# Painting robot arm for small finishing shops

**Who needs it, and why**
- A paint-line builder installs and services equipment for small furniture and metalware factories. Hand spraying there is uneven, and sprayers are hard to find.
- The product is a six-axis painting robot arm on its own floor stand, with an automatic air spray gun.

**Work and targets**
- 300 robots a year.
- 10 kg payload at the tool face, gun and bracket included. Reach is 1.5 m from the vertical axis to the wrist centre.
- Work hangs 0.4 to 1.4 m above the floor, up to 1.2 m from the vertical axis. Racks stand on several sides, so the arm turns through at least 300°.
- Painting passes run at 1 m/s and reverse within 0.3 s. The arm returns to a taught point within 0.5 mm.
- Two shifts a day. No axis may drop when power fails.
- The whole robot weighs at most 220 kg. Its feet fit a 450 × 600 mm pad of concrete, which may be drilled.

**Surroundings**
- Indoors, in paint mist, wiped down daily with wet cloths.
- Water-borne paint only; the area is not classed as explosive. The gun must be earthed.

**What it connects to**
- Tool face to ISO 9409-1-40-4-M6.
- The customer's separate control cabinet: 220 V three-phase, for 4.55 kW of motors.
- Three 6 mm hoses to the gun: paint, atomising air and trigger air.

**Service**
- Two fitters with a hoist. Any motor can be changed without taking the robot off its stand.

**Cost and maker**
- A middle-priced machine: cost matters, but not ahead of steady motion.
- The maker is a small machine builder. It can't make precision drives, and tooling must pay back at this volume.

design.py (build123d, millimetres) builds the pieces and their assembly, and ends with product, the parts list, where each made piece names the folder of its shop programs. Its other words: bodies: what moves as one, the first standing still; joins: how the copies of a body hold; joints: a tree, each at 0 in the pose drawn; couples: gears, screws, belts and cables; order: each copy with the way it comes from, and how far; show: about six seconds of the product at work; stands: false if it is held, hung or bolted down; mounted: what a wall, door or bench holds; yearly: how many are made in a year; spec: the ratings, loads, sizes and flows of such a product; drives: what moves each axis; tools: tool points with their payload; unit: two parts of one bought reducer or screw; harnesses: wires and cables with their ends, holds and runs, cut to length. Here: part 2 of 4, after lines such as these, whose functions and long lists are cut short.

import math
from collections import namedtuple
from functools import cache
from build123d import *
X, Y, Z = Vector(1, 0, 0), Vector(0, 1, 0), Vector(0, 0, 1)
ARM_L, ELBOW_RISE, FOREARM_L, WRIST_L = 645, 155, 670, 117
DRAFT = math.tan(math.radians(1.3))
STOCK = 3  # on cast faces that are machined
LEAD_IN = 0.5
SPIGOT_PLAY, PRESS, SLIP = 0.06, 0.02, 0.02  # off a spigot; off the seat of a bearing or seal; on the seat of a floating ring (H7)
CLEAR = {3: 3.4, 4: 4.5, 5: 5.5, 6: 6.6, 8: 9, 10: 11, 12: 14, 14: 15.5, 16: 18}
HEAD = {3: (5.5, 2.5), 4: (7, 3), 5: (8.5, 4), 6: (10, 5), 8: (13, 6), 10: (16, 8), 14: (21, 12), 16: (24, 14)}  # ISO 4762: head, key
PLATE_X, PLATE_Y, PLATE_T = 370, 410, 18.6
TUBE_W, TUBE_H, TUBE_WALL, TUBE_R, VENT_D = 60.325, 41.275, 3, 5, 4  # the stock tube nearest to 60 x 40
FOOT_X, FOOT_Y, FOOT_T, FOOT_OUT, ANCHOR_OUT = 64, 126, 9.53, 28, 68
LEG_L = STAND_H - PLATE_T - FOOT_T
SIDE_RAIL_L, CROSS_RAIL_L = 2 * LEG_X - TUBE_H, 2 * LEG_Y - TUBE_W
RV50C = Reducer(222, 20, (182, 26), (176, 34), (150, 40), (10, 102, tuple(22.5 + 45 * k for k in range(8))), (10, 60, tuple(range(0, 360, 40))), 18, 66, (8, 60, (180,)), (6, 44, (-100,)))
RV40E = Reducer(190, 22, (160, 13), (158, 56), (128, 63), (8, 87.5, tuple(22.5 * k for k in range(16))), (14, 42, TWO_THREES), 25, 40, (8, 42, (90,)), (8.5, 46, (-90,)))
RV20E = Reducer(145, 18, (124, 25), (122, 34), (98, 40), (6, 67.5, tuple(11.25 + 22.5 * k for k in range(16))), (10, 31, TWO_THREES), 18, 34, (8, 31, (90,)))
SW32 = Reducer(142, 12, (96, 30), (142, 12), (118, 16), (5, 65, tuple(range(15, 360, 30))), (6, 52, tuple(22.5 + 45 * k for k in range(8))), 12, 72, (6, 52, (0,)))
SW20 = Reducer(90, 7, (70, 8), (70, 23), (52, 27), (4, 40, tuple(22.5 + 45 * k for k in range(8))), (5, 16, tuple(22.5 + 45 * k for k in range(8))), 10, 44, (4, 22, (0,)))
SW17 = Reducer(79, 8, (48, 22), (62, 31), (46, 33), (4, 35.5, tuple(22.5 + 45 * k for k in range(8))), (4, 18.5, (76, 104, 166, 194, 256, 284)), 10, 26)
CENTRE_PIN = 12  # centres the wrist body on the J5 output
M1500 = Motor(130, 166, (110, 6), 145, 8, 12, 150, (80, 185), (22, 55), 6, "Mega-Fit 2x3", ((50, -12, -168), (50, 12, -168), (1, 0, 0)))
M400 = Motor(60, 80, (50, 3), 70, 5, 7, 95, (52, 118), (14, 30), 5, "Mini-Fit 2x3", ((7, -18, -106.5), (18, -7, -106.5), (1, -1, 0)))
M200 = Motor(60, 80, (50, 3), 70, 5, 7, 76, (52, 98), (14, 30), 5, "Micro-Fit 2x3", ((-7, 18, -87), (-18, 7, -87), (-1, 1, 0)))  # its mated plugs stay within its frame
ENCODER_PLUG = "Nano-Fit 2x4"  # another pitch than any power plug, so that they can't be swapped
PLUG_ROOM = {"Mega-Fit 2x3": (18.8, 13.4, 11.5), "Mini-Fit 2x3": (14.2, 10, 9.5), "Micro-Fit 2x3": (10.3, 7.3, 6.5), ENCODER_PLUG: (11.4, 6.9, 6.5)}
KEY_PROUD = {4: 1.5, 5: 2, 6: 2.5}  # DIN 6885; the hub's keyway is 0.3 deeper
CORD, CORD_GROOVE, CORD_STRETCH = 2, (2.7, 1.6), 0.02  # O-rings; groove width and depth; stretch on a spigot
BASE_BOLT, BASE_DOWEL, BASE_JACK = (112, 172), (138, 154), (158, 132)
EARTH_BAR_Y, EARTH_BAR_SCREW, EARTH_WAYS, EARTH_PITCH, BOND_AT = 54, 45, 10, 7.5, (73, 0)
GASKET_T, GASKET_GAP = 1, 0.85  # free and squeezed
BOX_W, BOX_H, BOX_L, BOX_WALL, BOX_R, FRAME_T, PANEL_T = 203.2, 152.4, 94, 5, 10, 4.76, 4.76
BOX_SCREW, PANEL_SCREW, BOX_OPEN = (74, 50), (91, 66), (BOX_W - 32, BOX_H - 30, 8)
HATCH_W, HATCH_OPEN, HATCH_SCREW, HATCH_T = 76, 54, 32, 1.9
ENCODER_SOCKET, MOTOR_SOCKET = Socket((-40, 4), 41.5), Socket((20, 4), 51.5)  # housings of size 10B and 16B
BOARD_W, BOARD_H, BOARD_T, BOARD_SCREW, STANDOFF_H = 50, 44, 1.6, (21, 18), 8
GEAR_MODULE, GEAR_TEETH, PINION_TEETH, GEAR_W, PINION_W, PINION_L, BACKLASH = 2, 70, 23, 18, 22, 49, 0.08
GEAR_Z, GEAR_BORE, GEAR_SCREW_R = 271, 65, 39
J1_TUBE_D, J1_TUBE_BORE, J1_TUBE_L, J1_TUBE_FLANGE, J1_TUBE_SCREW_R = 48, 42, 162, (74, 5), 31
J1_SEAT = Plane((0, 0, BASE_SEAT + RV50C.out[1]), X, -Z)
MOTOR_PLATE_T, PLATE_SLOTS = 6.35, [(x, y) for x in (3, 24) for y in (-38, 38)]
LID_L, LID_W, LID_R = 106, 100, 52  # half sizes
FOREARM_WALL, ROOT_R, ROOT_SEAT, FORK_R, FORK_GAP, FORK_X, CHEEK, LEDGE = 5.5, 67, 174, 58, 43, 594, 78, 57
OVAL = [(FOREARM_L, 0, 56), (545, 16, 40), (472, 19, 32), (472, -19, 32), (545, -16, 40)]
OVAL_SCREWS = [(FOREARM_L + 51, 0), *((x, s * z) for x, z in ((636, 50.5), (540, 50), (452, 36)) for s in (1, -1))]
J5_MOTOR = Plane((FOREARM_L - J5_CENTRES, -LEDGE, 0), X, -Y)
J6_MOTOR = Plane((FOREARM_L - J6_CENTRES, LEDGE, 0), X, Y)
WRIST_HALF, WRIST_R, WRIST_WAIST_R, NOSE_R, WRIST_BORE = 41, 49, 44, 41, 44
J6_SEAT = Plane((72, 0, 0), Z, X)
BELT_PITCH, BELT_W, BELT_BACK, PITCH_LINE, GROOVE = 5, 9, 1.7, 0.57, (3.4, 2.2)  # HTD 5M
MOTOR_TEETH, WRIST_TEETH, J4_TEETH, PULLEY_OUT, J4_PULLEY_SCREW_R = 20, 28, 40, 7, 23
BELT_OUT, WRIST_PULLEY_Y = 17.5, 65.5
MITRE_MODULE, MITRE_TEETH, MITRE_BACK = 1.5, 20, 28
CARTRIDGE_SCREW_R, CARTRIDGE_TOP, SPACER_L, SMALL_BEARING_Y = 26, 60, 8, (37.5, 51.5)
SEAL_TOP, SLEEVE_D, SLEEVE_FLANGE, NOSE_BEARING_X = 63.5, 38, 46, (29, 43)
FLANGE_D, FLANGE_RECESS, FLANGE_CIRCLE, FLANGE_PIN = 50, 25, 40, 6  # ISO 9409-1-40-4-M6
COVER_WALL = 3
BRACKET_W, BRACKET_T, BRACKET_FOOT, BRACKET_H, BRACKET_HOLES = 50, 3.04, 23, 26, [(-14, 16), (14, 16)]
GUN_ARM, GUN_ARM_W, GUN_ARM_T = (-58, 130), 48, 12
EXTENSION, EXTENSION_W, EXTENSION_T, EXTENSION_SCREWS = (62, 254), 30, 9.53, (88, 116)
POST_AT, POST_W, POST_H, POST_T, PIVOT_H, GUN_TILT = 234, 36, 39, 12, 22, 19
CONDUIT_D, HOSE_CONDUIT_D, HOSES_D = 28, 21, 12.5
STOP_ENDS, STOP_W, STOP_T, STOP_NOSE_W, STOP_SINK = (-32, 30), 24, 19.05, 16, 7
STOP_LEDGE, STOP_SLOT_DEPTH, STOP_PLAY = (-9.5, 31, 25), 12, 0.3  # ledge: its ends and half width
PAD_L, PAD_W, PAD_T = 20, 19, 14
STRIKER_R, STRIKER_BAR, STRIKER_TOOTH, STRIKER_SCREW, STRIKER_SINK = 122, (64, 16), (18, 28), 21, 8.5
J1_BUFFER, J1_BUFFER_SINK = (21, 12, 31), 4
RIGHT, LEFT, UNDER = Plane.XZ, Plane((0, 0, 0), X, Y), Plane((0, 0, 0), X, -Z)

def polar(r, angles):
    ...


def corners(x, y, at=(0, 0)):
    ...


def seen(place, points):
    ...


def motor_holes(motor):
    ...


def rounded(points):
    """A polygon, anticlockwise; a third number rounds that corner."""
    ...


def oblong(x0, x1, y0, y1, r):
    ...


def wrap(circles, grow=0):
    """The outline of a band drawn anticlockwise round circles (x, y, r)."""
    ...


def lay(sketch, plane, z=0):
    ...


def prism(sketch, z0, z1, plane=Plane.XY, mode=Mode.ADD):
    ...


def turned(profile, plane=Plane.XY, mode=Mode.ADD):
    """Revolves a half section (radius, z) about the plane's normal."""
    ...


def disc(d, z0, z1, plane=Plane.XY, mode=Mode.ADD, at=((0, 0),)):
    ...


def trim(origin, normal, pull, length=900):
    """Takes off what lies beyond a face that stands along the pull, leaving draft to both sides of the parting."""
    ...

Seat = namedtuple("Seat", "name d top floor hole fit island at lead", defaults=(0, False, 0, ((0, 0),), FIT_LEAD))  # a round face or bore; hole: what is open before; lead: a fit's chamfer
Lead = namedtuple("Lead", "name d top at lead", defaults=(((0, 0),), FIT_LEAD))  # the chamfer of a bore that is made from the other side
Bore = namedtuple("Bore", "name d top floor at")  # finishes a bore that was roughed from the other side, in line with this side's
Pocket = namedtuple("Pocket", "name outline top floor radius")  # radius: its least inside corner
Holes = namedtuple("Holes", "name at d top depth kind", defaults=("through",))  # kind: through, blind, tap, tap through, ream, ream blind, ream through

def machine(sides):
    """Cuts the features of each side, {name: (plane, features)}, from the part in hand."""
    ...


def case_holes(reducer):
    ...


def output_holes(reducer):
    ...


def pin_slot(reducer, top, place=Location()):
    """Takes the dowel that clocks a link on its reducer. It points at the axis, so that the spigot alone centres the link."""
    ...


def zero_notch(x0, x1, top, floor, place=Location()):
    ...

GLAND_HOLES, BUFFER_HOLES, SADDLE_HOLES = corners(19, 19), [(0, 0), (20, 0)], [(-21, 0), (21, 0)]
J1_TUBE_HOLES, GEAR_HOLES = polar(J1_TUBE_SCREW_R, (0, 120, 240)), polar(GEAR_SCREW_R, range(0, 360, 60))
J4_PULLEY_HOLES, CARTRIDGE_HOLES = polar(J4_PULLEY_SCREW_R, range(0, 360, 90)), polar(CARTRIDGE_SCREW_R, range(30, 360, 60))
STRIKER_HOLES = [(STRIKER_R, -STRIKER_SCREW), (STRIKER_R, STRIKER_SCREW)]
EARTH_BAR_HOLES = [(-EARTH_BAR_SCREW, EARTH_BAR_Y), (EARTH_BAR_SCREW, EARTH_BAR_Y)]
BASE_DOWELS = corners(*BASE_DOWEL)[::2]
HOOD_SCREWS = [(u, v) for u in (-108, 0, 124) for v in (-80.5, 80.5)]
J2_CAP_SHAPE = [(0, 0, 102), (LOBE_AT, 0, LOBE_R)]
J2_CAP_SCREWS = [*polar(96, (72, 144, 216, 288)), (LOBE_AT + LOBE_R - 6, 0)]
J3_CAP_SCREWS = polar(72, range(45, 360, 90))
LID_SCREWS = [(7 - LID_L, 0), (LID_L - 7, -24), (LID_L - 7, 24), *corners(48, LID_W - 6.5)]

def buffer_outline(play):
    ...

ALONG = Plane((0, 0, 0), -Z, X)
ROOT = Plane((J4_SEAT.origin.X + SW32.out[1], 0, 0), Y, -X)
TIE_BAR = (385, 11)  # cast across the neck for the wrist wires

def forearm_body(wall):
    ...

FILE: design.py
@cache
def forearm_skin():
    with BuildPart() as skin:
        add(forearm_body(0))
        round_end = rounded([(FORK_R + 0.3 - 90 * DRAFT, -90), (120, -90), (120, 90), (FORK_R + 0.3 - 90 * DRAFT, 90), (FORK_R + 0.3, 0)])
        revolve(lay(round_end, Plane((FOREARM_L, 0, 0), Z, -X)), Axis((FOREARM_L, 0, 0), Y), 180, mode=Mode.SUBTRACT)
        turned([(0, 155), (ROOT_R, 155), (ROOT_R, ROOT_SEAT - 1, 2), (50, ROOT_SEAT + 5), (0, ROOT_SEAT + 5)], ALONG)
        trim(ROOT.offset(6.5).origin, -X, Y)
    return skin.part


@cache
def forearm_core():
    with BuildPart() as core:
        add(forearm_body(FOREARM_WALL))
        prism(oblong(196, FORK_X - 5, -90, 90, 5), -90, 90, RIGHT, Mode.INTERSECT)
        turned([(0, 112), (22, 115), (22, 178), (33, 198), (0, 198)], ALONG)
        disc(9, -90, 90, RIGHT, Mode.SUBTRACT, [TIE_BAR])
        for side in (RIGHT, LEFT):
            loft([lay(wrap(OVAL, grow), side, y) for y, grow in ((LEDGE + 2.5, -7.2), (110, -8.7))])
            for x, z in OVAL_SCREWS:
                turned([(0, LEDGE + 2), (7.5, LEDGE + 2), (9, 111), (0, 111)], Plane(side.location * Pos(x, z)), Mode.SUBTRACT)
            disc(50, 40, LEDGE + 4, side, at=[(J5_MOTOR.origin.X, 0), (J6_MOTOR.origin.X, 0)])
            disc(62, 40, LEDGE + 4, side, at=[(FOREARM_L, 0)])
        loft([lay(oblong(FORK_X + lean, 775 - lean, lean - 90, 90 - lean, 6), RIGHT, y) for y, lean in ((-FORK_GAP, 1), (0, 0), (FORK_GAP, 1))], ruled=True)
    return core.part


@cache
def belt_room():
    """The pocket under a wrist cover, with a boss at each screw."""
    with BuildSketch() as room:
        add(wrap(OVAL, -12))
        with Locations(*OVAL_SCREWS):
            Circle(12, mode=Mode.SUBTRACT)
        offset(amount=7)
    return room.face()


def scallops():
    """Slots in the root's flare for two of its screws."""
    reach, aside = output_holes(SW32)[0]
    return [Pocket("screw scallop", oblong(ROOT_SEAT, 250, s * aside - 8, s * aside + 8, 3.5), 68, round(reach - 5.5, 1), 3.5) for s in (1, -1)]


def forearm_sides():
    window = rounded([(-33, -32, 5), (32.5, -32, 5), (32.5, 32, 5), (-4, 32), (-4, 42, 4.5), (-28, 42, 4.5), (-28, 32), (-33, 27, 5)])
    axis = [(FOREARM_L, 0)]

    def cheek(motor):
        place = Pos(motor.origin.X, 0)
        return [Pocket("cover face", oblong(395, 765, -85, 85, 35), CHEEK + 6, CHEEK, 35),
                Pocket("belt room", belt_room(), CHEEK, LEDGE, 7),
                Pocket("motor window", place * window, LEDGE, 42, 4.5),
                Holes("plate screws", seen(place, PLATE_SLOTS), 4, LEDGE, 9, "tap through"),
                Holes("cover screws", OVAL_SCREWS, 4, CHEEK, 10, "tap"), *scallops()]

    return {
        "right cheek": (RIGHT, [*cheek(J5_MOTOR), Seat("rough reducer bore", SW20.rear[0] - 0.6, LEDGE, FORK_GAP - 1, at=axis), Lead("reducer bore", SW20.rear[0], LEDGE, axis),
                                Holes("reducer screws", seen(Pos(*axis[0]), case_holes(SW20)), 4, LEDGE, 9, "tap")]),
        "left cheek": (LEFT, [*cheek(J6_MOTOR), Seat("bearing seat", 78 + SLIP, LEDGE, LEDGE - 11, fit=True, at=axis), Seat("bearing shoulder", 72, LEDGE - 11, FORK_GAP - 1, at=axis),
                              Bore("reducer bore", SW20.rear[0], 1 - FORK_GAP, -LEDGE - 1, axis)]),
        "top": (Plane.XY, [*scallops(), zero_notch(150, 182, 68, 63), zero_notch(38, 54, 59, 53, Pos(*axis[0]) * Rot(0, 0, -90))]),
        "underside": (UNDER, scallops()),
        "root": (ROOT, [
            Seat("root face", 150, 7, 2.5, 40),
            Seat("reducer seat", SW32.out[0], 2.5, 0, 40, True),
            Seat("guide tube seat", 56, 0, -3.1, 40),
            Holes("reducer screws", output_holes(SW32), CLEAR[6], 0, ROOT_SEAT - ROOT.origin.X), pin_slot(SW32, 0)])}


@cache
def make_forearm():
    with BuildPart() as forearm:
        add(forearm_skin())
        add(forearm_core(), mode=Mode.SUBTRACT)
        machine(forearm_sides())
    return forearm.part


# ================================================================ wrist body
@cache
def wrist_skin():
    with BuildPart() as skin:
        turned([(0, -46), (WRIST_R, -46), (WRIST_R, -10, 4), (WRIST_WAIST_R + 1, -5, 3), (WRIST_WAIST_R + 1, 26, 14), (36, 46), (0, 46)], LEFT)
        turned([(0, 0), (NOSE_R - 3, 0), (NOSE_R - 0.5, 50), (NOSE_R - 0.5, 78), (0, 78)], Plane.YZ)
        for way, far in ((Y, WRIST_HALF), (-Y, WRIST_HALF), (X, J6_SEAT.origin.X)):
            trim(way * (far + STOCK + 0.5), way, Z)
    return skin.part


@cache
def wrist_core():
    with BuildPart() as core:
        turned([(0, -20), (19, -20, 3), (19, 75), (0, 77)], LEFT)
        turned([(0, 0), (16, 0), (16, 52), (21, 54), (21, 105), (0, 107)], Plane.YZ)
    return core.part


WRIST_WEB = (LEDGE - SW20.out[1], 23)  # faces of the wall that the J5 output is screwed to
WRIST_PLUG = [(0, 10)], 41  # one above to fill the gear room, one below to vent it


def wrist_port(side):
    at, seat = seen(side.location, WRIST_PLUG[0]), WRIST_PLUG[1]
    return [Seat("plug seat", 20, seat + 7, seat, at=at), Holes("plug", at, 10, seat, 21, "tap through")]


def wrist_sides():
    step = SLEEVE_FLANGE - 0.2 - J6_SEAT.origin.X
    return {
        "cartridge side": (LEFT, [
            Seat("side face", 96, WRIST_HALF + 4, WRIST_HALF, 34),
            Seat("gear room", WRIST_BORE, WRIST_HALF, -WRIST_WEB[1], fit=True),
            Holes("centre pin", [(0, 0)], CENTRE_PIN, -WRIST_WEB[1], WRIST_WEB[0] - WRIST_WEB[1] + 2, "ream"),  # in line with the cartridge's bore
            Holes("cartridge screws", CARTRIDGE_HOLES, 4, WRIST_HALF, 13, "tap")]),
        "reducer side": (RIGHT, [
            Seat("side face", 110, WRIST_HALF + 4, WRIST_HALF),
            Seat("reducer room", SW20.rear[0] + 3, WRIST_HALF, WRIST_WEB[0] + 2.5),
            Seat("output seat", SW20.out[0] + 0.5, WRIST_WEB[0] + 2.5, WRIST_WEB[0]), pin_slot(SW20, WRIST_WEB[0]),
            Holes("output screws", output_holes(SW20), CLEAR[5], WRIST_WEB[0], WRIST_WEB[0] - WRIST_WEB[1])]),
        "nose": (J6_SEAT, [
            Seat("nose face", 96, 4, 0, 38),
            Seat("reducer bore", SW17.rear[0], 0, step, 28, True),
            Seat("sleeve seat", SLEEVE_D, step, -62, 28, True, lead=None),
            Holes("reducer screws", case_holes(SW17), 4, 0, 10, "tap")]),
        "top": (Plane.XY, [*wrist_port(Plane.XY), zero_notch(30, 46, 50, 45, Rot(0, 0, -90)), zero_notch(60, 77, 42, 37.5)]),
        "underside": (UNDER, wrist_port(UNDER))}


@cache
def make_wrist_body():
    with BuildPart() as wrist:
        add(wrist_skin())
        add(wrist_core(), mode=Mode.SUBTRACT)
        machine(wrist_sides())
    return wrist.part


# ================================================================ covers
# Each is bedded on a bead of liquid gasket, which is left off
def hood_form(wall):
    with BuildPart() as form:
        loft([lay(oblong(u0 + 1.4 * wall, u1 - 1.4 * wall, wall - half, half - wall, 18 - wall), Plane.XY, z)
              for z, u0, u1, half in ((0, -138, 137, 74.5), (108 - wall, -30 - wall, 29 + wall, 70.5))])
        fillet(form.faces().sort_by(Axis.Z)[-1].edges(), 7 - wall)
        if not wall:
            loft([lay(oblong(-150 + lean, 150 - lean, lean - 86.5, 86.5 - lean, 32), Plane.XY, z) for z, lean in ((0, 0), (COVER_WALL, 0.3))])
    return form.part


def fluted(sections, screws, wall, edge):
    """A cap through ruled sections, with a flute down to each screw's seat."""
    with BuildPart() as form:
        loft([lay(outline, Plane.XY, z) for z, outline in sections], ruled=True)
        fillet([e for e in form.edges() if e.bounding_box().size.Z < 0.01 and e.center().Z > 1], edge - wall)
        for x, y in screws:
            near = sections[0][1].outer_wire().closest_points(Vector(x, y))[0] - Vector(x, y)
            far = Vector(x, y) + near.normalized() * 20
            loft([lay(wrap([(x, y, r + wall), (far.X, far.Y, r + wall + 5)]), Plane.XY, z) for z, r in ((COVER_WALL - wall - bool(wall), 5), (100, 7.5))], mode=Mode.SUBTRACT)
    return form.part


def shoulder_cap_form(wall):
    return fluted([(z, wrap(J2_CAP_SHAPE, -inset - wall)) for z, inset in ((0, 0), (44 - 0.4 * wall, 2.5), (72 - wall, 26 - 0.5 * wall))], J2_CAP_SCREWS, wall, 12)


def elbow_cap_form(wall):
    return fluted([(z, Face(Wire.make_circle(78 - inset - wall))) for z, inset in ((0, 0), (17 - wall, 1))], J3_CAP_SCREWS, wall, 6)


def elbow_cover_form(wall):
    rows = ((0, -LID_L + 1, LID_L - 1, LID_W, LID_R), (8, -LID_L + 2, LID_L - 2, LID_W - 1, LID_R), (48 - wall, -76 - 0.6 * wall, 58 + 0.6 * wall, 52 + 0.6 * wall, 22))
    return fluted([(z, oblong(u0 + wall, u1 - wall, wall - half, half - wall, r - wall)) for z, u0, u1, half, r in rows], LID_SCREWS, wall, 6)


def wrist_cover_form(wall):
    return fluted([(z, wrap(OVAL, -inset - wall)) for z, inset in ((0, 0), (8 - 0.4 * wall, 0.5), (15 - wall, 10 - 0.6 * wall))], OVAL_SCREWS, wall, 5)


def shell(form):
    with BuildPart() as cover:
        add(form(0))
        add(form(COVER_WALL), mode=Mode.SUBTRACT)
    return cover.part


@cache
def make_motor_hood():
    with BuildPart() as hood:
        add(shell(hood_form))
        disc(CLEAR[4] + 0.5, 0, COVER_WALL, mode=Mode.SUBTRACT, at=HOOD_SCREWS)
    return hood.part


@cache
def make_shoulder_cap():
    with BuildPart() as cap:
        add(shell(shoulder_cap_form))
        disc(CLEAR[4] + 0.5, 0, COVER_WALL, mode=Mode.SUBTRACT, at=J2_CAP_SCREWS)
    return cap.part


@cache
def make_elbow_cap():
    with BuildPart() as cap:
        add(shell(elbow_cap_form))
        disc(CLEAR[4] + 0.5, 0, COVER_WALL, mode=Mode.SUBTRACT, at=J3_CAP_SCREWS)
    return cap.part


@cache
def make_elbow_cover():
    with BuildPart() as cover:
        add(shell(elbow_cover_form))
        disc(CLEAR[4] + 0.5, 0, COVER_WALL, mode=Mode.SUBTRACT, at=LID_SCREWS)
    return cover.part


@cache
def make_wrist_cover():
    with BuildPart() as cover:
        add(shell(wrist_cover_form))
        disc(CLEAR[4] + 0.5, 0, COVER_WALL, mode=Mode.SUBTRACT, at=OVAL_SCREWS)
    return cover.part


# ================================================================ stand
def tube(w, h, length):
    with BuildPart() as piece:
        with BuildSketch():
            RectangleRounded(w, h, TUBE_R)
            RectangleRounded(w - 2 * TUBE_WALL, h - 2 * TUBE_WALL, TUBE_R - TUBE_WALL, mode=Mode.SUBTRACT)
        extrude(amount=length)
        disc(VENT_D, 0, w, Plane.YZ, Mode.SUBTRACT, [(0, length / 2)])  # weld vent
    return piece.part


@cache
def make_leg():
    return tube(TUBE_H, TUBE_W, LEG_L)


@cache
def make_side_rail():
    return tube(TUBE_H, TUBE_W, SIDE_RAIL_L)


@cache
def make_cross_rail():
    return tube(TUBE_H, TUBE_H, CROSS_RAIL_L)


@cache
def make_foot():
    with BuildPart() as foot:
        with BuildSketch():
            with Locations((0, FOOT_OUT)):
                RectangleRounded(FOOT_X, FOOT_Y, 3)
            with Locations((0, ANCHOR_OUT)):
                Circle(CLEAR[12] / 2, mode=Mode.SUBTRACT)
        extrude(amount=FOOT_T)
    return foot.part


STAND_PLATE_SIDES = {"top": (Plane.XY.offset(PLATE_T), [Holes("base bolts", corners(*BASE_BOLT), 16, 0, PLATE_T, "tap through"),
                                                        Holes("dowels", BASE_DOWELS, 10, 0, 12, "ream blind")])}


@cache
def make_stand_plate():
    """Its ground face closes the wiring room of the base from below."""
    with BuildPart() as plate:
        with BuildSketch():
            RectangleRounded(PLATE_X, PLATE_Y, 4)
        extrude(amount=PLATE_T)
        machine(STAND_PLATE_SIDES)
    return plate.part


# ================================================================ connector box
HATCH = Plane((BOX_W / 2, -8, BOX_L / 2), -Z, X)
BOARD_WALL = Plane((-BOX_W / 2, -8, BOX_L / 2), Z, -X)
BOX_BAR = (-50, -43)  # across the front frame, to tie the harness to
BOX_SIDES = {"hatch side": (HATCH, [Pocket("battery hatch", oblong(-HATCH_OPEN / 2, HATCH_OPEN / 2, -HATCH_OPEN / 2, HATCH_OPEN / 2, 6), 0, -BOX_WALL - 1, 6),
                                    Holes("hatch screws", corners(HATCH_SCREW, HATCH_SCREW), 4, 0, BOX_WALL, "tap through")]),
             "board side": (BOARD_WALL, [Holes("standoffs", corners(*BOARD_SCREW), 3, 0, BOX_WALL, "tap through")])}
REAR_FRAME_SIDES = {"face": (Plane.XY.offset(FRAME_T), [Holes("plate screws", corners(*PANEL_SCREW), 4, 0, FRAME_T, "tap through")])}
SOCKET_HOLES = [p for at, half in (ENCODER_SOCKET, MOTOR_SOCKET) for p in corners(16, half, at)]
FRONT_FRAME_SIDES = {"face": (Plane.XY.offset(FRAME_T), [Holes("bonding screw", [BOND_AT], 5, 0, FRAME_T, "tap through")])}
PANEL_SIDES = {"face": (Plane.XY.offset(PANEL_T), [Holes("socket screws", SOCKET_HOLES, 4, 0, PANEL_T, "tap through"), Holes("bonding screw", [BOND_AT], 5, 0, PANEL_T, "tap through")])}
HOLDER_HOLES = [(0, -10), (0, 10)]


@cache
def make_connector_box():
    with BuildPart() as box:
        with BuildSketch():
            RectangleRounded(BOX_W, BOX_H, BOX_R)
            RectangleRounded(BOX_W - 2 * BOX_WALL, BOX_H - 2 * BOX_WALL, BOX_R - BOX_WALL, mode=Mode.SUBTRACT)
        extrude(amount=BOX_L)
        machine(BOX_SIDES)
    return box.part


@cache
def make_box_front_frame():
    with BuildPart() as frame:
        with BuildSketch():
            RectangleRounded(BOX_W, BOX_H, BOX_R)
            add(oblong(-62, 62, BOX_BAR[1], EARTH_BAR_Y + 10, 10), mode=Mode.SUBTRACT)  # leaves the earth bar free
            add(oblong(-19, 19, BOX_BAR[0] - 6, BOX_BAR[0], 2), mode=Mode.SUBTRACT)
            with Locations(*corners(*BOX_SCREW)):
                Circle(CLEAR[6] / 2, mode=Mode.SUBTRACT)
        extrude(amount=FRAME_T)
        machine(FRONT_FRAME_SIDES)
    return frame.part


@cache
def make_box_rear_frame():
    with BuildPart() as frame:
        with BuildSketch():
            RectangleRounded(BOX_W, BOX_H, BOX_R)
            RectangleRounded(*BOX_OPEN, mode=Mode.SUBTRACT)
        extrude(amount=FRAME_T)
        machine(REAR_FRAME_SIDES)
    return frame.part


@cache
def make_connector_plate():
    with BuildPart() as plate:
        with BuildSketch():
            RectangleRounded(BOX_W, BOX_H, BOX_R)
            for at, half in (ENCODER_SOCKET, MOTOR_SOCKET):
                with Locations(at):
                    RectangleRounded(36, 2 * half - 17, 3, mode=Mode.SUBTRACT)
            with Locations(*corners(*PANEL_SCREW)):
                Circle(2.5, mode=Mode.SUBTRACT)
        extrude(amount=PANEL_T)
        machine(PANEL_SIDES)
    return plate.part


@cache
def make_battery_cover():
    with BuildPart() as cover:
        with BuildSketch():
            RectangleRounded(HATCH_W, HATCH_W, 4)
            with Locations(*corners(HATCH_SCREW, HATCH_SCREW)):
                Circle(2.5, mode=Mode.SUBTRACT)
            with Locations(*HOLDER_HOLES):
                Circle(1.8, mode=Mode.SUBTRACT)
        extrude(amount=HATCH_T)
    return cover.part


def gasket(outside, opening, screws):
    with BuildPart() as sheet:
        with BuildSketch():
            RectangleRounded(*outside)
            RectangleRounded(*opening, mode=Mode.SUBTRACT)
            with Locations(*screws):
                Circle(CLEAR[4] / 2, mode=Mode.SUBTRACT)
        extrude(amount=GASKET_T)
    return sheet.part


@cache
def make_plate_gasket():
    return gasket((BOX_W, BOX_H, BOX_R), BOX_OPEN, corners(*PANEL_SCREW))


@cache
def make_hatch_gasket():
    return gasket((HATCH_W, HATCH_W, 4), (HATCH_OPEN, HATCH_OPEN, 6), corners(HATCH_SCREW, HATCH_SCREW))


@cache
def make_battery_board():
    with BuildPart() as board:
        with BuildSketch():
            Rectangle(BOARD_W, BOARD_H)
            with Locations(*corners(*BOARD_SCREW)):
                Circle(1.6, mode=Mode.SUBTRACT)
        extrude(amount=BOARD_T)
    return board.part


BRACKET_BEND, BRACKET_WINDOW = 3, (38, 6, 7)  # window: width, height, the tie bar above it


@cache
def make_cable_bracket():
    t, r = BRACKET_T, BRACKET_BEND
    wide, high, bar = BRACKET_WINDOW
    with BuildPart() as bracket:
        prism(rounded([(0, 0, r + t), (BRACKET_FOOT, 0), (BRACKET_FOOT, t), (t, t, r), (t, BRACKET_H), (0, BRACKET_H)]), -BRACKET_W / 2, BRACKET_W / 2, Plane.YZ)
        fillet(bracket.edges().filter_by(lambda e: abs(e.length - t) < 0.001), 3)
        prism(oblong(-wide / 2, wide / 2, BRACKET_H - bar - high, BRACKET_H - bar, 2), -t, 0, RIGHT, Mode.SUBTRACT)
        disc(6, 0, t, mode=Mode.SUBTRACT, at=BRACKET_HOLES)
    return bracket.part


# ================================================================ gears, pulleys and shafts
def flank(module, teeth, backlash):
    """(radius, half angle) of an involute tooth from its root to its tip."""
    pitch = module * teeth / 2
    base, root, tip = pitch * math.cos(math.radians(20)), pitch - 1.25 * module, pitch + module
    involute = lambda r: math.tan(math.acos(base / r)) - math.acos(base / r)
    start = max(base, root)
    radii = [start + (tip - start) * (k / 4) ** 1.5 for k in range(5)]
    return root, [(r, (math.pi * module / 2 - backlash) / (2 * pitch) + involute(pitch) - involute(r)) for r in radii]


def spur_outline(module, teeth):
    root, side = flank(module, teeth, BACKLASH)
    spot = lambda r, a: Vector(r * math.cos(a), r * math.sin(a))
    edges, step = [], math.tau / teeth
    for k in range(teeth):
        up, down = ([spot(r, k * step + s * a) for r, a in side] for s in (-1, 1))
        feet = spot(root, k * step - side[0][1]), spot(root, k * step + side[0][1])
        edges += [Edge.make_spline(up), Edge.make_three_point_arc(up[-1], spot(side[-1][0], k * step), down[-1]), Edge.make_spline(down[::-1]),
                  Edge.make_three_point_arc(feet[1], spot(root, (k + 0.5) * step), spot(root, (k + 1) * step - side[0][1]))]
        if side[0][0] > root:
            edges += [Edge.make_line(feet[0], up[0]), Edge.make_line(down[0], feet[1])]
    return Face(Wire.combine(edges)[0])


def keyway_reach(bore, key):
    return bore / 2 + KEY_PROUD[key] + 0.3


def keyway(bore, key, z0, z1):
    prism(rounded([(0, -key / 2), (keyway_reach(bore, key), -key / 2), (keyway_reach(bore, key), key / 2), (0, key / 2)]), z0, z1, mode=Mode.SUBTRACT)


def pulley_r(teeth):
    return round(teeth * BELT_PITCH / math.tau - PITCH_LINE, 2)


def pulley_grooves(teeth, z0, z1):
    with BuildSketch() as grooves:
        with PolarLocations(pulley_r(teeth) - GROOVE[1] + 4, teeth):
            SlotOverall(8, GROOVE[0])
    prism(grooves.sketch, z0, z1, mode=Mode.SUBTRACT)


# Turned pieces: the outside and the bore as (radius, z), each with z rising.
Turned = namedtuple("Turned", "outside bore")


def plain_bore(d, z0, z1, stock=0):
    lead = LEAD_IN + stock
    return [(d / 2 + lead, z0), (d / 2, z0 + lead), (d / 2, z1 - lead), (d / 2 + lead, z1)]


def blank(piece):
    turned(piece.outside + (piece.bore[::-1] or [(0, piece.outside[-1][1]), (0, piece.outside[0][1])]))


GEAR_R, PINION_R = (GEAR_MODULE * (teeth / 2 + 1) for teeth in (GEAR_TEETH, PINION_TEETH))
MOTOR_PULLEY_R, WRIST_PULLEY_R, J4_PULLEY_R = map(pulley_r, (MOTOR_TEETH, WRIST_TEETH, J4_TEETH))
MOTOR_PULLEY_TEETH_Z, WRIST_PULLEY_TEETH_Z, J4_PULLEY_TEETH_Z, WRIST_PULLEY_SEAT = (9.5, 21), (8, 19), (3.5, 14.5), 14.5
TUBE_SEAT, TUBE_GROOVE_Z, CARTRIDGE_SPIGOT, SMALL_SEAT = (J1_TUBE_D - SPIGOT_PLAY) / 2, 12, (WRIST_BORE - SPIGOT_PLAY) / 2, (24 - PRESS / 2) / 2
CENTRE_GEAR = Turned([(GEAR_R - 0.5, 0), (GEAR_R, 0.5), (GEAR_R, GEAR_W - 0.5), (GEAR_R - 0.5, GEAR_W)], plain_bore(GEAR_BORE, 0, GEAR_W))
PINION = Turned([(PINION_R - 1, 0), (PINION_R, 1), (PINION_R, PINION_W), (18, PINION_W), (18, PINION_L - 1), (17, PINION_L)], plain_bore(M1500.shaft[0], 0, PINION_L))
J1_TUBE = Turned([(J1_TUBE_FLANGE[0] / 2 - 0.5, -J1_TUBE_FLANGE[1]), (J1_TUBE_FLANGE[0] / 2, 0.5 - J1_TUBE_FLANGE[1]), (J1_TUBE_FLANGE[0] / 2, 0), (TUBE_SEAT, 0),
                  (TUBE_SEAT, J1_TUBE_L - 2), (TUBE_SEAT - 0.8, J1_TUBE_L)],
                 plain_bore(J1_TUBE_BORE, -J1_TUBE_FLANGE[1], J1_TUBE_L))
LINER_R, LINER_L = J1_TUBE_BORE / 2, 83  # one from each end of the tube
J1_LINER = Turned([(LINER_R - 0.6, -LINER_L), (LINER_R - 0.1, 0.5 - LINER_L), (LINER_R - 0.1, -27), (LINER_R + 0.045, -25), (LINER_R + 0.045, 0), (LINER_R + 2, 0), (LINER_R + 2, 6)],
                  [(LINER_R - 2, -LINER_L), (LINER_R - 2.5, 1.5 - LINER_L), (LINER_R - 2.5, 0), (LINER_R - 1.5, 4), (LINER_R + 0.5, 6)])
J4_TUBE = Turned([(27.4, 0), (27.9, 0.5), (27.9, 3), (16.5, 3), (16.5, 78.5), (16, 79)], [(16, 0), (14, 2), (14, 78), (15, 79)])

MOTOR_PULLEY = Turned([(13.5, 0), (14, 0.5), (14, 8), (18, 8), (18, 9.5), (MOTOR_PULLEY_R, 9.5), (MOTOR_PULLEY_R, 21)], plain_bore(M200.shaft[0], 0, 21))
WRIST_PULLEY = Turned([(11.5, 0), (12, 0.5), (12, 8), (WRIST_PULLEY_R, 8), (WRIST_PULLEY_R, 19), (24.5, 19), (24.5, 22)],
                      [(6.5, 0), (6, 0.5), (6, WRIST_PULLEY_SEAT), (10, WRIST_PULLEY_SEAT), (10, 22)])
J4_PULLEY = Turned([(34, 0), (34, 3.5), (J4_PULLEY_R, 3.5), (J4_PULLEY_R, 14.5)], [(27.5, 0), (27, 0.5), (27, 2), (18, 2), (18, 14), (18.5, 14.5)])
CARTRIDGE = Turned([(CARTRIDGE_SPIGOT - 0.5, 35), (CARTRIDGE_SPIGOT, 35.5), (CARTRIDGE_SPIGOT, WRIST_HALF), (29.5, WRIST_HALF), (30.005, WRIST_HALF + 1), (30.005, LEDGE),
                    (32.5, LEDGE), (32.5, CARTRIDGE_TOP - 0.5), (32, CARTRIDGE_TOP), (17, CARTRIDGE_TOP), (17, SEAL_TOP - 0.5), (16.5, SEAL_TOP)],
                   [(12.5, 35), (SMALL_SEAT, 35.5), (SMALL_SEAT, SMALL_BEARING_Y[0] + 6), (10.5, SMALL_BEARING_Y[0] + 6), (10.5, SMALL_BEARING_Y[1] - 0.1),
                    (SMALL_SEAT, SMALL_BEARING_Y[1] - 0.1), (SMALL_SEAT, SEAL_TOP - 1), (12.4, SEAL_TOP)])
SLEEVE_R, SLEEVE_ENDS = (SLEEVE_D - SPIGOT_PLAY / 2) / 2, (MITRE_BACK + 0.5, J6_SEAT.origin.X - SW17.rear[1])  # the gear's thrust seats the sleeve on the reducer
SLEEVE = Turned([(SLEEVE_R - 0.5, SLEEVE_ENDS[0]), (SLEEVE_R, SLEEVE_ENDS[0] + 0.5), (SLEEVE_R, SLEEVE_FLANGE), (23, SLEEVE_FLANGE), (23, SLEEVE_ENDS[1] - 0.5), (22.5, SLEEVE_ENDS[1])],
                [(12.5, SLEEVE_ENDS[0]), (SMALL_SEAT, NOSE_BEARING_X[0]), (SMALL_SEAT, NOSE_BEARING_X[0] + 6), (10.5, NOSE_BEARING_X[0] + 6), (10.5, NOSE_BEARING_X[1] - 0.1),
                 (SMALL_SEAT, NOSE_BEARING_X[1] - 0.1), (SMALL_SEAT, SLEEVE_ENDS[1] - 0.5), (12.5, SLEEVE_ENDS[1])])
SHAFT_END, SHAFT_FLAT, MITRE_FACE, MITRE_SCREW_Z = WRIST_PULLEY_Y + WRIST_PULLEY_SEAT - 0.5, 4.3, 11.5, 23
BEVEL_SHAFT = Turned([(4.5, MITRE_FACE), (4.99, MITRE_FACE + 0.5), (4.99, MITRE_BACK), (7.5, MITRE_BACK), (7.5, SMALL_BEARING_Y[0]), (6, SMALL_BEARING_Y[0]),
                      (6, SMALL_BEARING_Y[1] + 6), (5.985, SMALL_BEARING_Y[1] + 7), (5.985, SHAFT_END - 0.5), (5.5, SHAFT_END)], [])
SPACER = Turned([(7.2, 0), (7.5, 0.8), (7.5, SPACER_L - 0.8), (7.2, SPACER_L)], [(6.1, 0), (6.1, SPACER_L)])
FLANGE_T = WRIST_L - J6_SEAT.origin.X - SW17.out[1]
TOOL_FLANGE = Turned([(27.5, -FLANGE_T - 1.5), (28, -FLANGE_T - 1), (28, -7), (FLANGE_D / 2, -7), (FLANGE_D / 2, -0.5), (FLANGE_D / 2 - 0.5, 0)],
                     [(SW17.out[0] / 2 + 0.3, -FLANGE_T - 1.5), (SW17.out[0] / 2, -FLANGE_T - 1.2), (SW17.out[0] / 2, -FLANGE_T), (8, -FLANGE_T), (8, -6),
                      (FLANGE_RECESS / 2, -6), (FLANGE_RECESS / 2, -0.5), (FLANGE_RECESS / 2 + 0.5, 0)])
TOOL_HOLES, TOOL_PIN, KEY_Z = polar(FLANGE_CIRCLE / 2, range(45, 360, 90)), (FLANGE_CIRCLE / 2, 0), WRIST_PULLEY_Y + 6.5

CENTRE_GEAR_SIDES = {"face": (Plane.XY.offset(GEAR_W), [Holes("screws", GEAR_HOLES, CLEAR[5], 0, GEAR_W)])}
J1_TUBE_SIDES = {"flange": (UNDER.offset(J1_TUBE_FLANGE[1]), [Holes("screws", J1_TUBE_HOLES, CLEAR[5], 0, J1_TUBE_FLANGE[1])])}
MOTOR_PULLEY_SIDES = {"hub": (Plane((14, 0, 4), Y, X), [Holes("set screw", [(0, 0)], 4, 0, 7, "tap through")])}
J4_PULLEY_SIDES = {"face": (Plane.XY.offset(14.5), [Holes("screws", J4_PULLEY_HOLES, CLEAR[3], 0, 12.5)])}
CARTRIDGE_SIDES = {"lip": (Plane.XY.offset(CARTRIDGE_TOP), [Holes("screws", CARTRIDGE_HOLES, CLEAR[4], 0, CARTRIDGE_TOP - WRIST_HALF)])}
BEVEL_SHAFT_END = {"end": (Plane.XY.offset(SHAFT_END), [Holes("end screw", [(0, 0)], 4, 0, 10, "tap")])}
BEVEL_SHAFT_SIDES = {"key side": (Plane((0, 0, 0), Z, X), [Pocket("key seat", wrap([(KEY_Z - 4, 0, 2), (KEY_Z + 4, 0, 2)]), 6.5, 3.5, 2),
                                                           Pocket("flat", oblong(MITRE_SCREW_Z - 3, MITRE_SCREW_Z + 3, -6, 6, 2), 5.5, SHAFT_FLAT, 2)])}
TOOL_FLANGE_SIDES = {"face": (Plane.XY, [Holes("reducer screws", output_holes(SW17), CLEAR[4], 0, FLANGE_T), Seat("counterbores", 7.8, 0, -4.5, 4.5, at=output_holes(SW17)),
                                         Holes("tool screws", TOOL_HOLES, 6, 0, FLANGE_T, "tap through"), Holes("pin hole", [TOOL_PIN], FLANGE_PIN, 0, 6.5, "ream")]),
                     "rim": (Plane((0, 0, 0), Z, X), [zero_notch(-18, -3, 28.5, FLANGE_D / 2 + 0.3)])}
MOTOR_PLATE_SIDES = {"face": (Plane.XY.offset(MOTOR_PLATE_T), [Holes("motor screws", motor_holes(M200), 5, 0, MOTOR_PLATE_T, "tap through")])}


def lathed(piece, *sides):
    with BuildPart() as part:
        blank(piece)
        for features in sides:
            machine(features)
    return part.part


def cut_teeth(teeth, width):
    with BuildSketch() as gaps:
        Circle(GEAR_MODULE * (teeth / 2 + 2))
        add(spur_outline(GEAR_MODULE, teeth), mode=Mode.SUBTRACT)
    prism(gaps.sketch, 0, width, mode=Mode.SUBTRACT)


@cache
def make_centre_gear():
    with BuildPart() as gear:
        blank(CENTRE_GEAR)
        machine(CENTRE_GEAR_SIDES)
        cut_teeth(GEAR_TEETH, GEAR_W)
    return gear.part


@cache
def make_pinion():
    with BuildPart() as pinion:
        blank(PINION)
        keyway(M1500.shaft[0], M1500.key, 0, PINION_L)
        cut_teeth(PINION_TEETH, PINION_W)
    return pinion.part


@cache
def make_cable_tube():
    with BuildPart() as guide:
        blank(J1_TUBE)
        cord_groove(2 * TUBE_SEAT, TUBE_GROOVE_Z)
        machine(J1_TUBE_SIDES)
    return guide.part


@cache
def make_tube_liner():
    return lathed(J1_LINER)


@cache
def make_guide_tube():
    return lathed(J4_TUBE)


@cache
def make_motor_pulley():
    with BuildPart() as pulley:
        blank(MOTOR_PULLEY)
        pulley_grooves(MOTOR_TEETH, *MOTOR_PULLEY_TEETH_Z)
        keyway(M200.shaft[0], M200.key, 0, 21)
        machine(MOTOR_PULLEY_SIDES)
    return pulley.part


@cache
def make_wrist_pulley():
    with BuildPart() as pulley:
        blank(WRIST_PULLEY)
        pulley_grooves(WRIST_TEETH, *WRIST_PULLEY_TEETH_Z)
        keyway(12, 4, 0, WRIST_PULLEY_SEAT)
    return pulley.part


@cache
def make_roll_pulley():
    with BuildPart() as pulley:
        blank(J4_PULLEY)
        pulley_grooves(J4_TEETH, *J4_PULLEY_TEETH_Z)
        machine(J4_PULLEY_SIDES)
    return pulley.part


@cache
def make_bevel_cartridge():
    return lathed(CARTRIDGE, CARTRIDGE_SIDES)


@cache
def make_bearing_sleeve():
    return lathed(SLEEVE)


@cache
def make_bevel_shaft():
    return lathed(BEVEL_SHAFT, BEVEL_SHAFT_END, BEVEL_SHAFT_SIDES)


@cache
def make_spacer():
    return lathed(SPACER)


@cache
def make_tool_flange():
    return lathed(TOOL_FLANGE, TOOL_FLANGE_SIDES)


@cache
def make_motor_plate():
    half = [(32, 44, 4), (-4, 44, 4), (-4, 31, 2.5), (-31, 31, 6)]
    with BuildPart() as plate:
        with BuildSketch():
            add(rounded(half + [(x, -y, r) for x, y, r in reversed(half)]))
            Circle(M200.pilot[0] / 2 + 0.2, mode=Mode.SUBTRACT)
            with Locations(*PLATE_SLOTS):
                SlotCenterToCenter(2.5, 4.8, mode=Mode.SUBTRACT)
        extrude(amount=MOTOR_PLATE_T)
        machine(MOTOR_PLATE_SIDES)
    return plate.part


# ================================================================ stops
# The controller's limits and the brakes end a move. The stops bear the drives' peak torque, 9 to 10 kN at J1 and J2, more than three times over;
# after a crash at speed their buffers and steel parts are renewed.
STOP_BLOCK_SIDES = {"face": (Plane.XY.offset(STOP_T), [Seat("counterbores", 14, 0, -STOP_SINK, at=BUFFER_HOLES), Holes("screws", BUFFER_HOLES, CLEAR[8], -STOP_SINK, STOP_T - STOP_SINK)])}
STRIKER_SCREWS = [(y, 0) for _, y in STRIKER_HOLES]
STRIKER_SIDES = {"tooth": (Plane((0, 0, STOP_T / 2), X, Y), [Seat("counterbores", 14, 0, -STRIKER_SINK, at=STRIKER_SCREWS),
                                                             Holes("screws", STRIKER_SCREWS, CLEAR[8], -STRIKER_SINK, STRIKER_BAR[1] - STRIKER_SINK)])}


def stop_outline():
    (nose, tail), half, neck, step = STOP_ENDS, STOP_W / 2, STOP_NOSE_W / 2, STOP_LEDGE[0] - 1
    side = [(tail, half, 1), (step, half, 1), (step, neck, 1.5), (nose, neck, 1)]
    return rounded(side + [(x, -y, r) for x, y, r in reversed(side)])


def striker_outline():
    (length, high), (thick, long) = STRIKER_BAR, STRIKER_TOOTH
    side = [(length / 2, -high, 1), (length / 2, 0, 1), (thick / 2, 0, 2), (thick / 2, long, 2)]
    return rounded(side + [(-x, y, r) for x, y, r in reversed(side)])


@cache
def make_stop_block():
    """Reaches across a joint's seam into the way of the lower arm's lug."""
    with BuildPart() as block:
        extrude(stop_outline(), STOP_T)
        machine(STOP_BLOCK_SIDES)
    return block.part


@cache
def make_striker():
    """Let into the turret's skirt; its tooth runs in the trough of the base, from buffer to buffer."""
    with BuildPart() as striker:
        extrude(striker_outline(), STOP_T)
        machine(STRIKER_SIDES)
    return striker.part


@cache
def buffer_pad():
    with BuildPart() as pad:
        Box(PAD_L, PAD_T, PAD_W, align=(Align.CENTER, Align.MIN, Align.CENTER))
    return pad.part


@cache
def buffer():
    with BuildPart() as block:
        extrude(buffer_outline(0), J1_BUFFER[2])
    return block.part


# ================================================================ gun bracket
GUN_PILOT, GROOVE_DEPTH, POST_HOLES = (FLANGE_RECESS - SPIGOT_PLAY, 3), 3, [(-10, 0), (10, 0)]
HOSE_CLIP = Plane((46, -GUN_ARM_W / 2, 6.5), X, -Y)
GUN_ARM_EDGE = {"edge": (HOSE_CLIP, [Holes("clip screws", SADDLE_HOLES, 5, 0, 7.5, "tap")])}
GUN_ARM_OUTLINE = oblong(*GUN_ARM, -GUN_ARM_W / 2, GUN_ARM_W / 2, 4)
GUN_ARM_SIDES = {"flange side": (UNDER, [
    Pocket("groove", oblong(40, GUN_ARM[1] + 14, -EXTENSION_W / 2 - 0.25, EXTENSION_W / 2 + 0.25, 7), 0, -GROOVE_DEPTH, 7),
    Holes("flange screws", TOOL_HOLES, CLEAR[6], 0, GUN_ARM_T), Holes("pin hole", [TOOL_PIN], FLANGE_PIN, 0, 6, "ream"),
    Holes("extension screws", [(x, 0) for x in EXTENSION_SCREWS], 6, -GROOVE_DEPTH, GUN_ARM_T - GROOVE_DEPTH, "tap through")])}
EXTENSION_SIDES = {"face": (Plane.XY.offset(EXTENSION_T), [Holes("post screws", seen(Pos(POST_AT, 0), POST_HOLES), CLEAR[5], 0, EXTENSION_T)])}
POST_OUTLINE = rounded([(-POST_W / 2, 0), (POST_W / 2, 0), (POST_W / 2, POST_H, 12), (-POST_W / 2, POST_H, 12)])
POST_SIDES = {"face": (Plane.XY.offset(POST_T), [Holes("pivot", [(0, PIVOT_H)], CLEAR[8], 0, POST_T)])}
POST_FOOT = {"foot": (Plane((0, 0, POST_T / 2), X, -Y), [Holes("screws", POST_HOLES, 5, 0, 12, "tap")])}


@cache
def make_gun_arm():
    with BuildPart() as arm:
        extrude(GUN_ARM_OUTLINE, GUN_ARM_T)
        disc(GUN_PILOT[0], -GUN_PILOT[1], 0)
        machine(GUN_ARM_SIDES | GUN_ARM_EDGE)
    return arm.part


@cache
def make_gun_extension():
    with BuildPart() as bar:
        with BuildSketch():
            add(oblong(*EXTENSION, -EXTENSION_W / 2, EXTENSION_W / 2, 3))
            add(wrap([(EXTENSION_SCREWS[0] - 12, 0, 3.5), (EXTENSION_SCREWS[1] + 12, 0, 3.5)]), mode=Mode.SUBTRACT)
        extrude(amount=EXTENSION_T)
        machine(EXTENSION_SIDES)
    return bar.part


@cache
def make_gun_post():
    with BuildPart() as post:
        extrude(POST_OUTLINE, POST_T)
        machine(POST_SIDES | POST_FOOT)
    return post.part


# ================================================================ standard parts
def hexagon(across, z0, z1, mode=Mode.ADD, plane=Plane.XY):
    prism(rounded(polar(across / math.sqrt(3), range(0, 360, 60))), z0, z1, plane, mode)


def shank(d, length):
    tip = min(0.12 * d, 0.6)
    return [(0, -length), (d / 2 - tip, -length), (d / 2, tip - length), (d / 2, 0)]


@cache
def cap_screw(d, length):
    head, key = HEAD[d]
    with BuildPart() as screw:
        turned([*shank(d, length), (head / 2, 0), (head / 2, 0.9 * d), (head / 2 - 0.09 * d, d), (0, d)])
        hexagon(key, 0.45 * d, d, Mode.SUBTRACT)
    return screw.part


@cache
def button_screw(d, length):
    with BuildPart() as screw:
        turned([*shank(d, length), (0.95 * d, 0), (0.95 * d, 0.08 * d), (0.72 * d, 0.42 * d, 0.7 * d), (0.39 * d, 0.55 * d), (0, 0.55 * d)])
        hexagon(d / 2 + 0.5, 0.22 * d, d, Mode.SUBTRACT)
    return screw.part


@cache
def set_screw(d, length):
    with BuildPart() as screw:
        turned([*shank(d, length), (0, 0)])
        hexagon(d / 2, -2, 0, Mode.SUBTRACT)
    return screw.part


@cache
def washer(bore, d, thickness):
    return lathed(Turned([(d / 2, 0), (d / 2, thickness)], [(bore / 2, 0), (bore / 2, thickness)]))


@cache
def dowel(d, length):
    return lathed(Turned([(d / 2 - 0.6, 0), (d / 2, 0.6), (d / 2, length - 0.6), (d / 2 - 0.6, length)], []))


@cache
def anchor_nut():
    with BuildPart() as nut:
        turned([(6, 0), (9, 0), (10.4, 1), (10.4, 9.8), (9, 10.8), (6, 10.8)])
        hexagon(18, 0, 11, Mode.INTERSECT)
    return nut.part


@cache
def grease_plug(d, length):
    with BuildPart() as plug:
        turned([*shank(d, length), (d / 2 + 2, 0), (d / 2 + 2, 3), (0, 3)])
        hexagon(d // 4 + 3, -2, 3, Mode.SUBTRACT)
    return plug.part


@cache
def standoff():
    with BuildPart() as post:
        hexagon(5.5, 0, STANDOFF_H)
        turned([*shank(3, 4), (0, 0)])
        disc(3, 2, STANDOFF_H, mode=Mode.SUBTRACT)
    return post.part


@cache
def parallel_key():
    with BuildPart() as key:
        extrude(wrap([(-4, 0, 1.99), (4, 0, 1.99)]), 4)
    return key.part


def groove_floor(spigot):
    return spigot - 2 * CORD_GROOVE[1]


def cord_groove(d, z):
    wide, deep = CORD_GROOVE
    turned([(d / 2 - deep, z - wide / 2), (d / 2 + 1, z - wide / 2), (d / 2 + 1, z + wide / 2), (d / 2 - deep, z + wide / 2)], mode=Mode.SUBTRACT)


@cache
def o_ring(bore):
    with BuildPart() as ring:
        Torus((bore + CORD) / 2, CORD / 2)
    return ring.part


@cache
def lip_seal(bore, d, width):
    r, heel = bore / 2, 0.75 * width
    with BuildPart() as seal:
        turned([(d / 2, 0), (d / 2, width), (r + 1, width), (r - 0.2, 2), (r + 1, 0.5), (r + 2, 0.5), (r + 2, heel), (d / 2 - 1.5, heel), (d / 2 - 1.5, 0)])
    return seal.part


def raceway(r, width, depth):
    """The inner ring's outside; the row of balls that runs in it is drawn as one with the outer ring"""
    return [(r, 0.3 * width), (r - depth, 0.3 * width), (r - depth, 0.7 * width), (r, 0.7 * width)] if depth else []


@cache
def inner_ring(bore, d, width, groove=0):
    r = bore / 2 + 0.16 * (d - bore)
    return lathed(Turned([(r, 0), *raceway(r, width, groove), (r, width)], [(bore / 2, 0), (bore / 2, width)]))


@cache
def outer_ring(bore, d, width, groove=0):
    inner, land = bore / 2 + 0.16 * (d - bore) + 0.05, d / 2 - 0.16 * (d - bore)
    return lathed(Turned([(d / 2, 0), (d / 2, width)], [(land, 0), (land, 0.3), (inner, 0.3), *raceway(inner, width, groove), (inner, width - 0.3), (land, width - 0.3), (land, width)]))


EARTH_TERMINALS = [EARTH_PITCH * (k - (EARTH_WAYS - 1) / 2) for k in range(EARTH_WAYS)]


@cache
def earth_bar():
    with BuildPart() as bar:
        extrude(oblong(-EARTH_BAR_SCREW - 6, EARTH_BAR_SCREW + 6, -4.5, 4.5, 0.5), 9)
        disc(CLEAR[5], 0, 9, mode=Mode.SUBTRACT, at=[(x, 0) for x, _ in EARTH_BAR_HOLES])
        disc(6, 9, 12, at=[(x, 0) for x in EARTH_TERMINALS])
        disc(4.5, -5, 5, RIGHT, Mode.SUBTRACT, [(x, 4.5) for x in EARTH_TERMINALS])
    return bar.part


@cache
def conduit_fitting():
    with BuildPart() as fitting:
        extrude(oblong(-25, 25, -25, 25, 6), 4)
        turned([(0, 4), (17, 4), (17, 12), (19.5, 12), (19.5, 30, 2), (0, 30)])
        disc(CONDUIT_D, 0, 30, mode=Mode.SUBTRACT)
        disc(CLEAR[4], 0, 4, mode=Mode.SUBTRACT, at=GLAND_HOLES)
    return fitting.part


@cache
def hose_saddle(d, width):
    r = d / 2
    with BuildPart() as saddle:
        prism(rounded([(-28, 0), (-r, 0), (-r, 2 * r, r - 0.1), (r, 2 * r, r - 0.1), (r, 0), (28, 0), (28, 2), (r + 2, 2, 1), (r + 2, 2 * r + 2, r + 1.9),
                       (-r - 2, 2 * r + 2, r + 1.9), (-r - 2, 2, 1), (-28, 2)]), -width / 2, width / 2, RIGHT)
        disc(CLEAR[5], 0, 2, mode=Mode.SUBTRACT, at=SADDLE_HOLES)
    return saddle.part


SOCKET_H, HOOD_H = 24, 62


def hood_screws(socket):
    return [(0, s * (socket.half - 14.5)) for s in (-1, 1)]


@cache
def base_socket(size):
    with BuildPart() as socket:
        extrude(oblong(-21.5, 21.5, -size.half - 5, size.half + 5, 4), 4)
        prism(oblong(-21.5, 21.5, 5 - size.half, size.half - 5, 5), 4, SOCKET_H)
        prism(oblong(-17, 17, 9.5 - size.half, size.half - 9.5, 3), -8, SOCKET_H + 10)
        disc(CLEAR[4], 0, 4, mode=Mode.SUBTRACT, at=corners(16, size.half))
        disc(4, SOCKET_H - 2, SOCKET_H + 10, mode=Mode.SUBTRACT, at=hood_screws(size))
    return socket.part


@cache
def cable_hood(size):
    with BuildPart() as hood:
        extrude(oblong(-21.5, 21.5, 5 - size.half, size.half - 5, 5), 16)
        loft([lay(oblong(-21.5, 21.5, 20 - size.half, size.half - 20, 5), Plane.XY, 16), lay(oblong(-19, 19, -19, 19, 8), Plane.XY, 44)])
        hexagon(27, 44, 50)
        turned([(0, 50), (12, 50), (12, HOOD_H, 4), (0, HOOD_H)])
        prism(oblong(-17.2, 17.2, 9.3 - size.half, size.half - 9.3, 3), 0, 10, mode=Mode.SUBTRACT)
        disc(CLEAR[4], 10, 16, mode=Mode.SUBTRACT, at=hood_screws(size))
    return hood.part


@cache
def battery_pack():
    with BuildPart() as pack:
        extrude(oblong(-26, 26, -16, 16, 2), 12)
        disc(14.5, -25, 25, Plane.YZ, at=[(-7.6, 14), (7.6, 14)])
        disc(3, 0, 7, mode=Mode.SUBTRACT, at=HOLDER_HOLES)
    return pack.part


GUN_AXIS, GUN_PORTS = Plane((0, 21, -17), Y, X), [(-52, -3, z) for z in (-6, -17, -28)]
GUN_EARTH = Plane((-30, -1, -34), X, -Z)


@cache
def spray_gun():
    with BuildPart() as gun:
        prism(rounded([(-40, -10, 4), (12, -10, 8), (12, 37, 4), (-40, 37, 4)]), -34, 0)
        turned([(0, -80), (9, -80, 1), (9, -68), (5, -68), (5, -64), (15, -64, 3), (15, -38), (12, -38), (12, 16), (17, 16, 1), (17, 29, 1), (12, 29), (12, 33), (3, 36), (0, 36)], GUN_AXIS)
        for side in (1, -1):  # horns of the air cap
            prism(oblong(side * 10 - 3, side * 10 + 3, -4, 4, 1.5), 30, 43, GUN_AXIS)
        for x, high in ((-2, 52), (-24, 46)):  # fan and air adjusters
            turned([(0, 36), (3.5, 36), (3.5, high - 7), (6.5, high - 7), (6.5, high, 1), (0, high)], Plane((x, 0, -17), X, Y))
        for x, y, z in GUN_PORTS:
            hexagon(9, 0, 13, plane=Plane((x, y, z), Y, X))
        disc(8, -14, 0, mode=Mode.SUBTRACT)
        disc(5, -7, 0, GUN_EARTH, Mode.SUBTRACT)
    return gun.part


# ================================================================ servo motors, reducers, belts
# The windings, brakes, discs, flexsplines and rolling elements inside these bought units are left off, with the ways that the grease takes between them
def rotor_size(motor):
    return 0.3 * motor.frame, 0.45 * motor.body


@cache
def motor_case(motor):
    half, (core, length), large = motor.frame / 2, rotor_size(motor), motor.frame > 100
    with BuildPart() as case:
        prism(oblong(-half, half, -half, half, 2), -motor.body, 0)
        disc(motor.corner, -motor.body, 0, mode=Mode.INTERSECT)
        for x, y in motor_holes(motor):
            room = HEAD[motor.screw][0] / 2 + 2
            prism(wrap([(x, y, room), (1.4 * x, 1.4 * y, room + 9)]), -motor.body, -motor.flange, mode=Mode.SUBTRACT)
        disc(CLEAR[motor.screw], -motor.flange, 0, mode=Mode.SUBTRACT, at=motor_holes(motor))
        pilot = (motor.pilot[0] - SPIGOT_PLAY) / 2
        turned([(0, 0), (pilot, 0), (pilot, motor.pilot[1] - 0.5), (pilot - 0.5, motor.pilot[1]), (0, motor.pilot[1])])
        turned([(0, -motor.cap[1]), (motor.cap[0] / 2, -motor.cap[1], 4), (motor.cap[0] / 2, -motor.body), (0, -motor.body)])  # encoder
        mouths = [Plane(mouth, Vector(motor.sockets[1]) - Vector(motor.sockets[0]), motor.sockets[2]) for mouth in motor.sockets[:2]]
        if motor in (M400, M200):  # their sockets lie in a flat of the encoder's cap
            prism(rounded(corners(40, (motor.cap[1] - motor.body) / 2)), 0, 20, mouths[0], Mode.SUBTRACT)
        for plane, (w, h, deep) in zip(mouths, (PLUG_ROOM[motor.plug], PLUG_ROOM[ENCODER_PLUG])):
            prism(oblong(-w / 2 - 3, w / 2 + 3, -h / 2 - 2.5, h / 2 + 2.5, 1), -16, 0, plane)
            prism(rounded(corners(w / 2, h / 2)), -deep, 0, plane, Mode.SUBTRACT)
        neck = motor.shaft[0] / 2 + 3.05
        turned([(0, -length - 26), (neck, -length - 26), (neck, -length - 12.1), (core + 0.5, -length - 12.1), (core + 0.5, -11.9), (neck, -11.9), (neck, 8), (0, 8)], mode=Mode.SUBTRACT)
    return case.part


def shaft_key(d, key, z0, z1):
    prism(wrap([(z0 + key / 2, 0, key / 2 - 0.01), (z1 - key / 2, 0, key / 2 - 0.01)]), d / 2 - 2, d / 2 + KEY_PROUD[key], Plane((0, 0, 0), Z, X))


@cache
def motor_rotor(motor):
    (core, length), (d, end) = rotor_size(motor), motor.shaft
    with BuildPart() as rotor:
        turned([(0, -length - 25), (d / 2 + 3, -length - 25), (d / 2 + 3, -length - 12), (core, -length - 12), (core, -12), (d / 2 + 3, -12), (d / 2 + 3, PULLEY_OUT),
                (d / 2 - 0.01, PULLEY_OUT), (d / 2 - 0.01, end - 0.5), (d / 2 - 0.5, end), (0, end)])
        shaft_key(d, motor.key, PULLEY_OUT + 1, end - 3)
        if motor is M1500:
            disc(6, end - 18, end, mode=Mode.SUBTRACT)
    return rotor.part


def output_profile(reducer, gap):
    """The outside of a reducer's output, with the race of its main bearing."""
    (rear, back), (out, face) = reducer.rear, reducer.out
    r, step = min(out / 2 - 1, rear / 2 - 8) + gap, face - reducer.thread - 1
    race = (4 - back + step) / 2
    rim = (out - SPIGOT_PLAY) / 2 + gap
    return [(r, 4 - back - gap), (r, race - 3 - gap), (r + 3, race - 3 - gap), (r + 3, race + 3 + gap), (r, race + 3 + gap), (r, step - gap), (rim, step - gap), (rim, face - 0.4), (rim - 0.4, face)]


# The opening in a case's rear. A cycloidal unit's case is a ring, so that an anvil reaches the back of its output
INPUT_NECK = {RV50C: 140, RV40E: 118, RV20E: 88, SW32: 46, SW20: 15, SW17: 14}


@cache
def reducer_case(reducer):
    (rear, back), (body, top), thread = reducer.rear, reducer.body, reducer.case[0]
    low = -reducer.flange if reducer is SW20 else 0  # the J5 unit enters output first
    with BuildPart() as case:
        disc(reducer.d, low, low + reducer.flange)
        turned([(0, -back), (rear / 2 - 0.6, -back), ((rear - SPIGOT_PLAY) / 2, 0.6 - back), ((rear - SPIGOT_PLAY) / 2, 0), (0, 0)])
        disc(body - SPIGOT_PLAY, 0, top)
        neck = INPUT_NECK[reducer] / 2 + 0.05
        turned([(0, -back), (neck, -back), (neck, 3.95 - back), *output_profile(reducer, 0.05), (0, reducer.out[1])], mode=Mode.SUBTRACT)
        disc(CLEAR[thread], low, low + reducer.flange, mode=Mode.SUBTRACT, at=case_holes(reducer))
        if reducer is SW32:
            disc(9.5, 6.5, reducer.flange, mode=Mode.SUBTRACT, at=case_holes(reducer))
        if reducer in (RV50C, RV40E, RV20E):
            cord_groove(rear, -6)
    return case.part


@cache
def reducer_output(reducer):
    back, face = reducer.rear[1], reducer.out[1]
    floor, hollow = face - reducer.thread - 1, {RV50C: 25, SW32: 16.7}.get(reducer, 0)
    with BuildPart() as output:
        turned([(reducer.bore / 2, 4 - back), *output_profile(reducer, 0), (hollow, face), (hollow, floor), (reducer.bore / 2, floor)])
        disc(reducer.bolts[0], face - reducer.thread, face, mode=Mode.SUBTRACT, at=output_holes(reducer))
        if reducer.pin:
            disc(reducer.pin[0] + SLIP * (reducer in (SW32, SW20)), face - reducer.pin[0], face, mode=Mode.SUBTRACT, at=polar(*reducer.pin[1:]))
        if reducer.port:
            disc(reducer.port[0], -back, face, mode=Mode.SUBTRACT, at=polar(*reducer.port[1:]))
        if reducer is SW20:
            disc(CENTRE_PIN + SLIP, face - 8, face, mode=Mode.SUBTRACT)
    return output.part


GEAR_SEAT = J1_SEAT.origin.Z - GEAR_Z


@cache
def j1_input():
    """The centre shaft comes loose with its reducer, as the input gears of J2 and J3 do."""
    pilot = (GEAR_BORE - SPIGOT_PLAY) / 2
    with BuildPart() as sleeve:
        turned([(26, -76), (29.5, -76), (30.005, -75), (30.005, -66), (pilot, -66), (pilot, GEAR_SEAT), (46, GEAR_SEAT), (46, GEAR_SEAT + 10), (32, GEAR_SEAT + 10),
                (32, -21.9), (32.9, -21.9), (32.9, 19.9), (31.9, 20.9), (26, 20.9)])
        disc(5, GEAR_SEAT, GEAR_SEAT + 10, mode=Mode.SUBTRACT, at=GEAR_HOLES)
    return sleeve.part
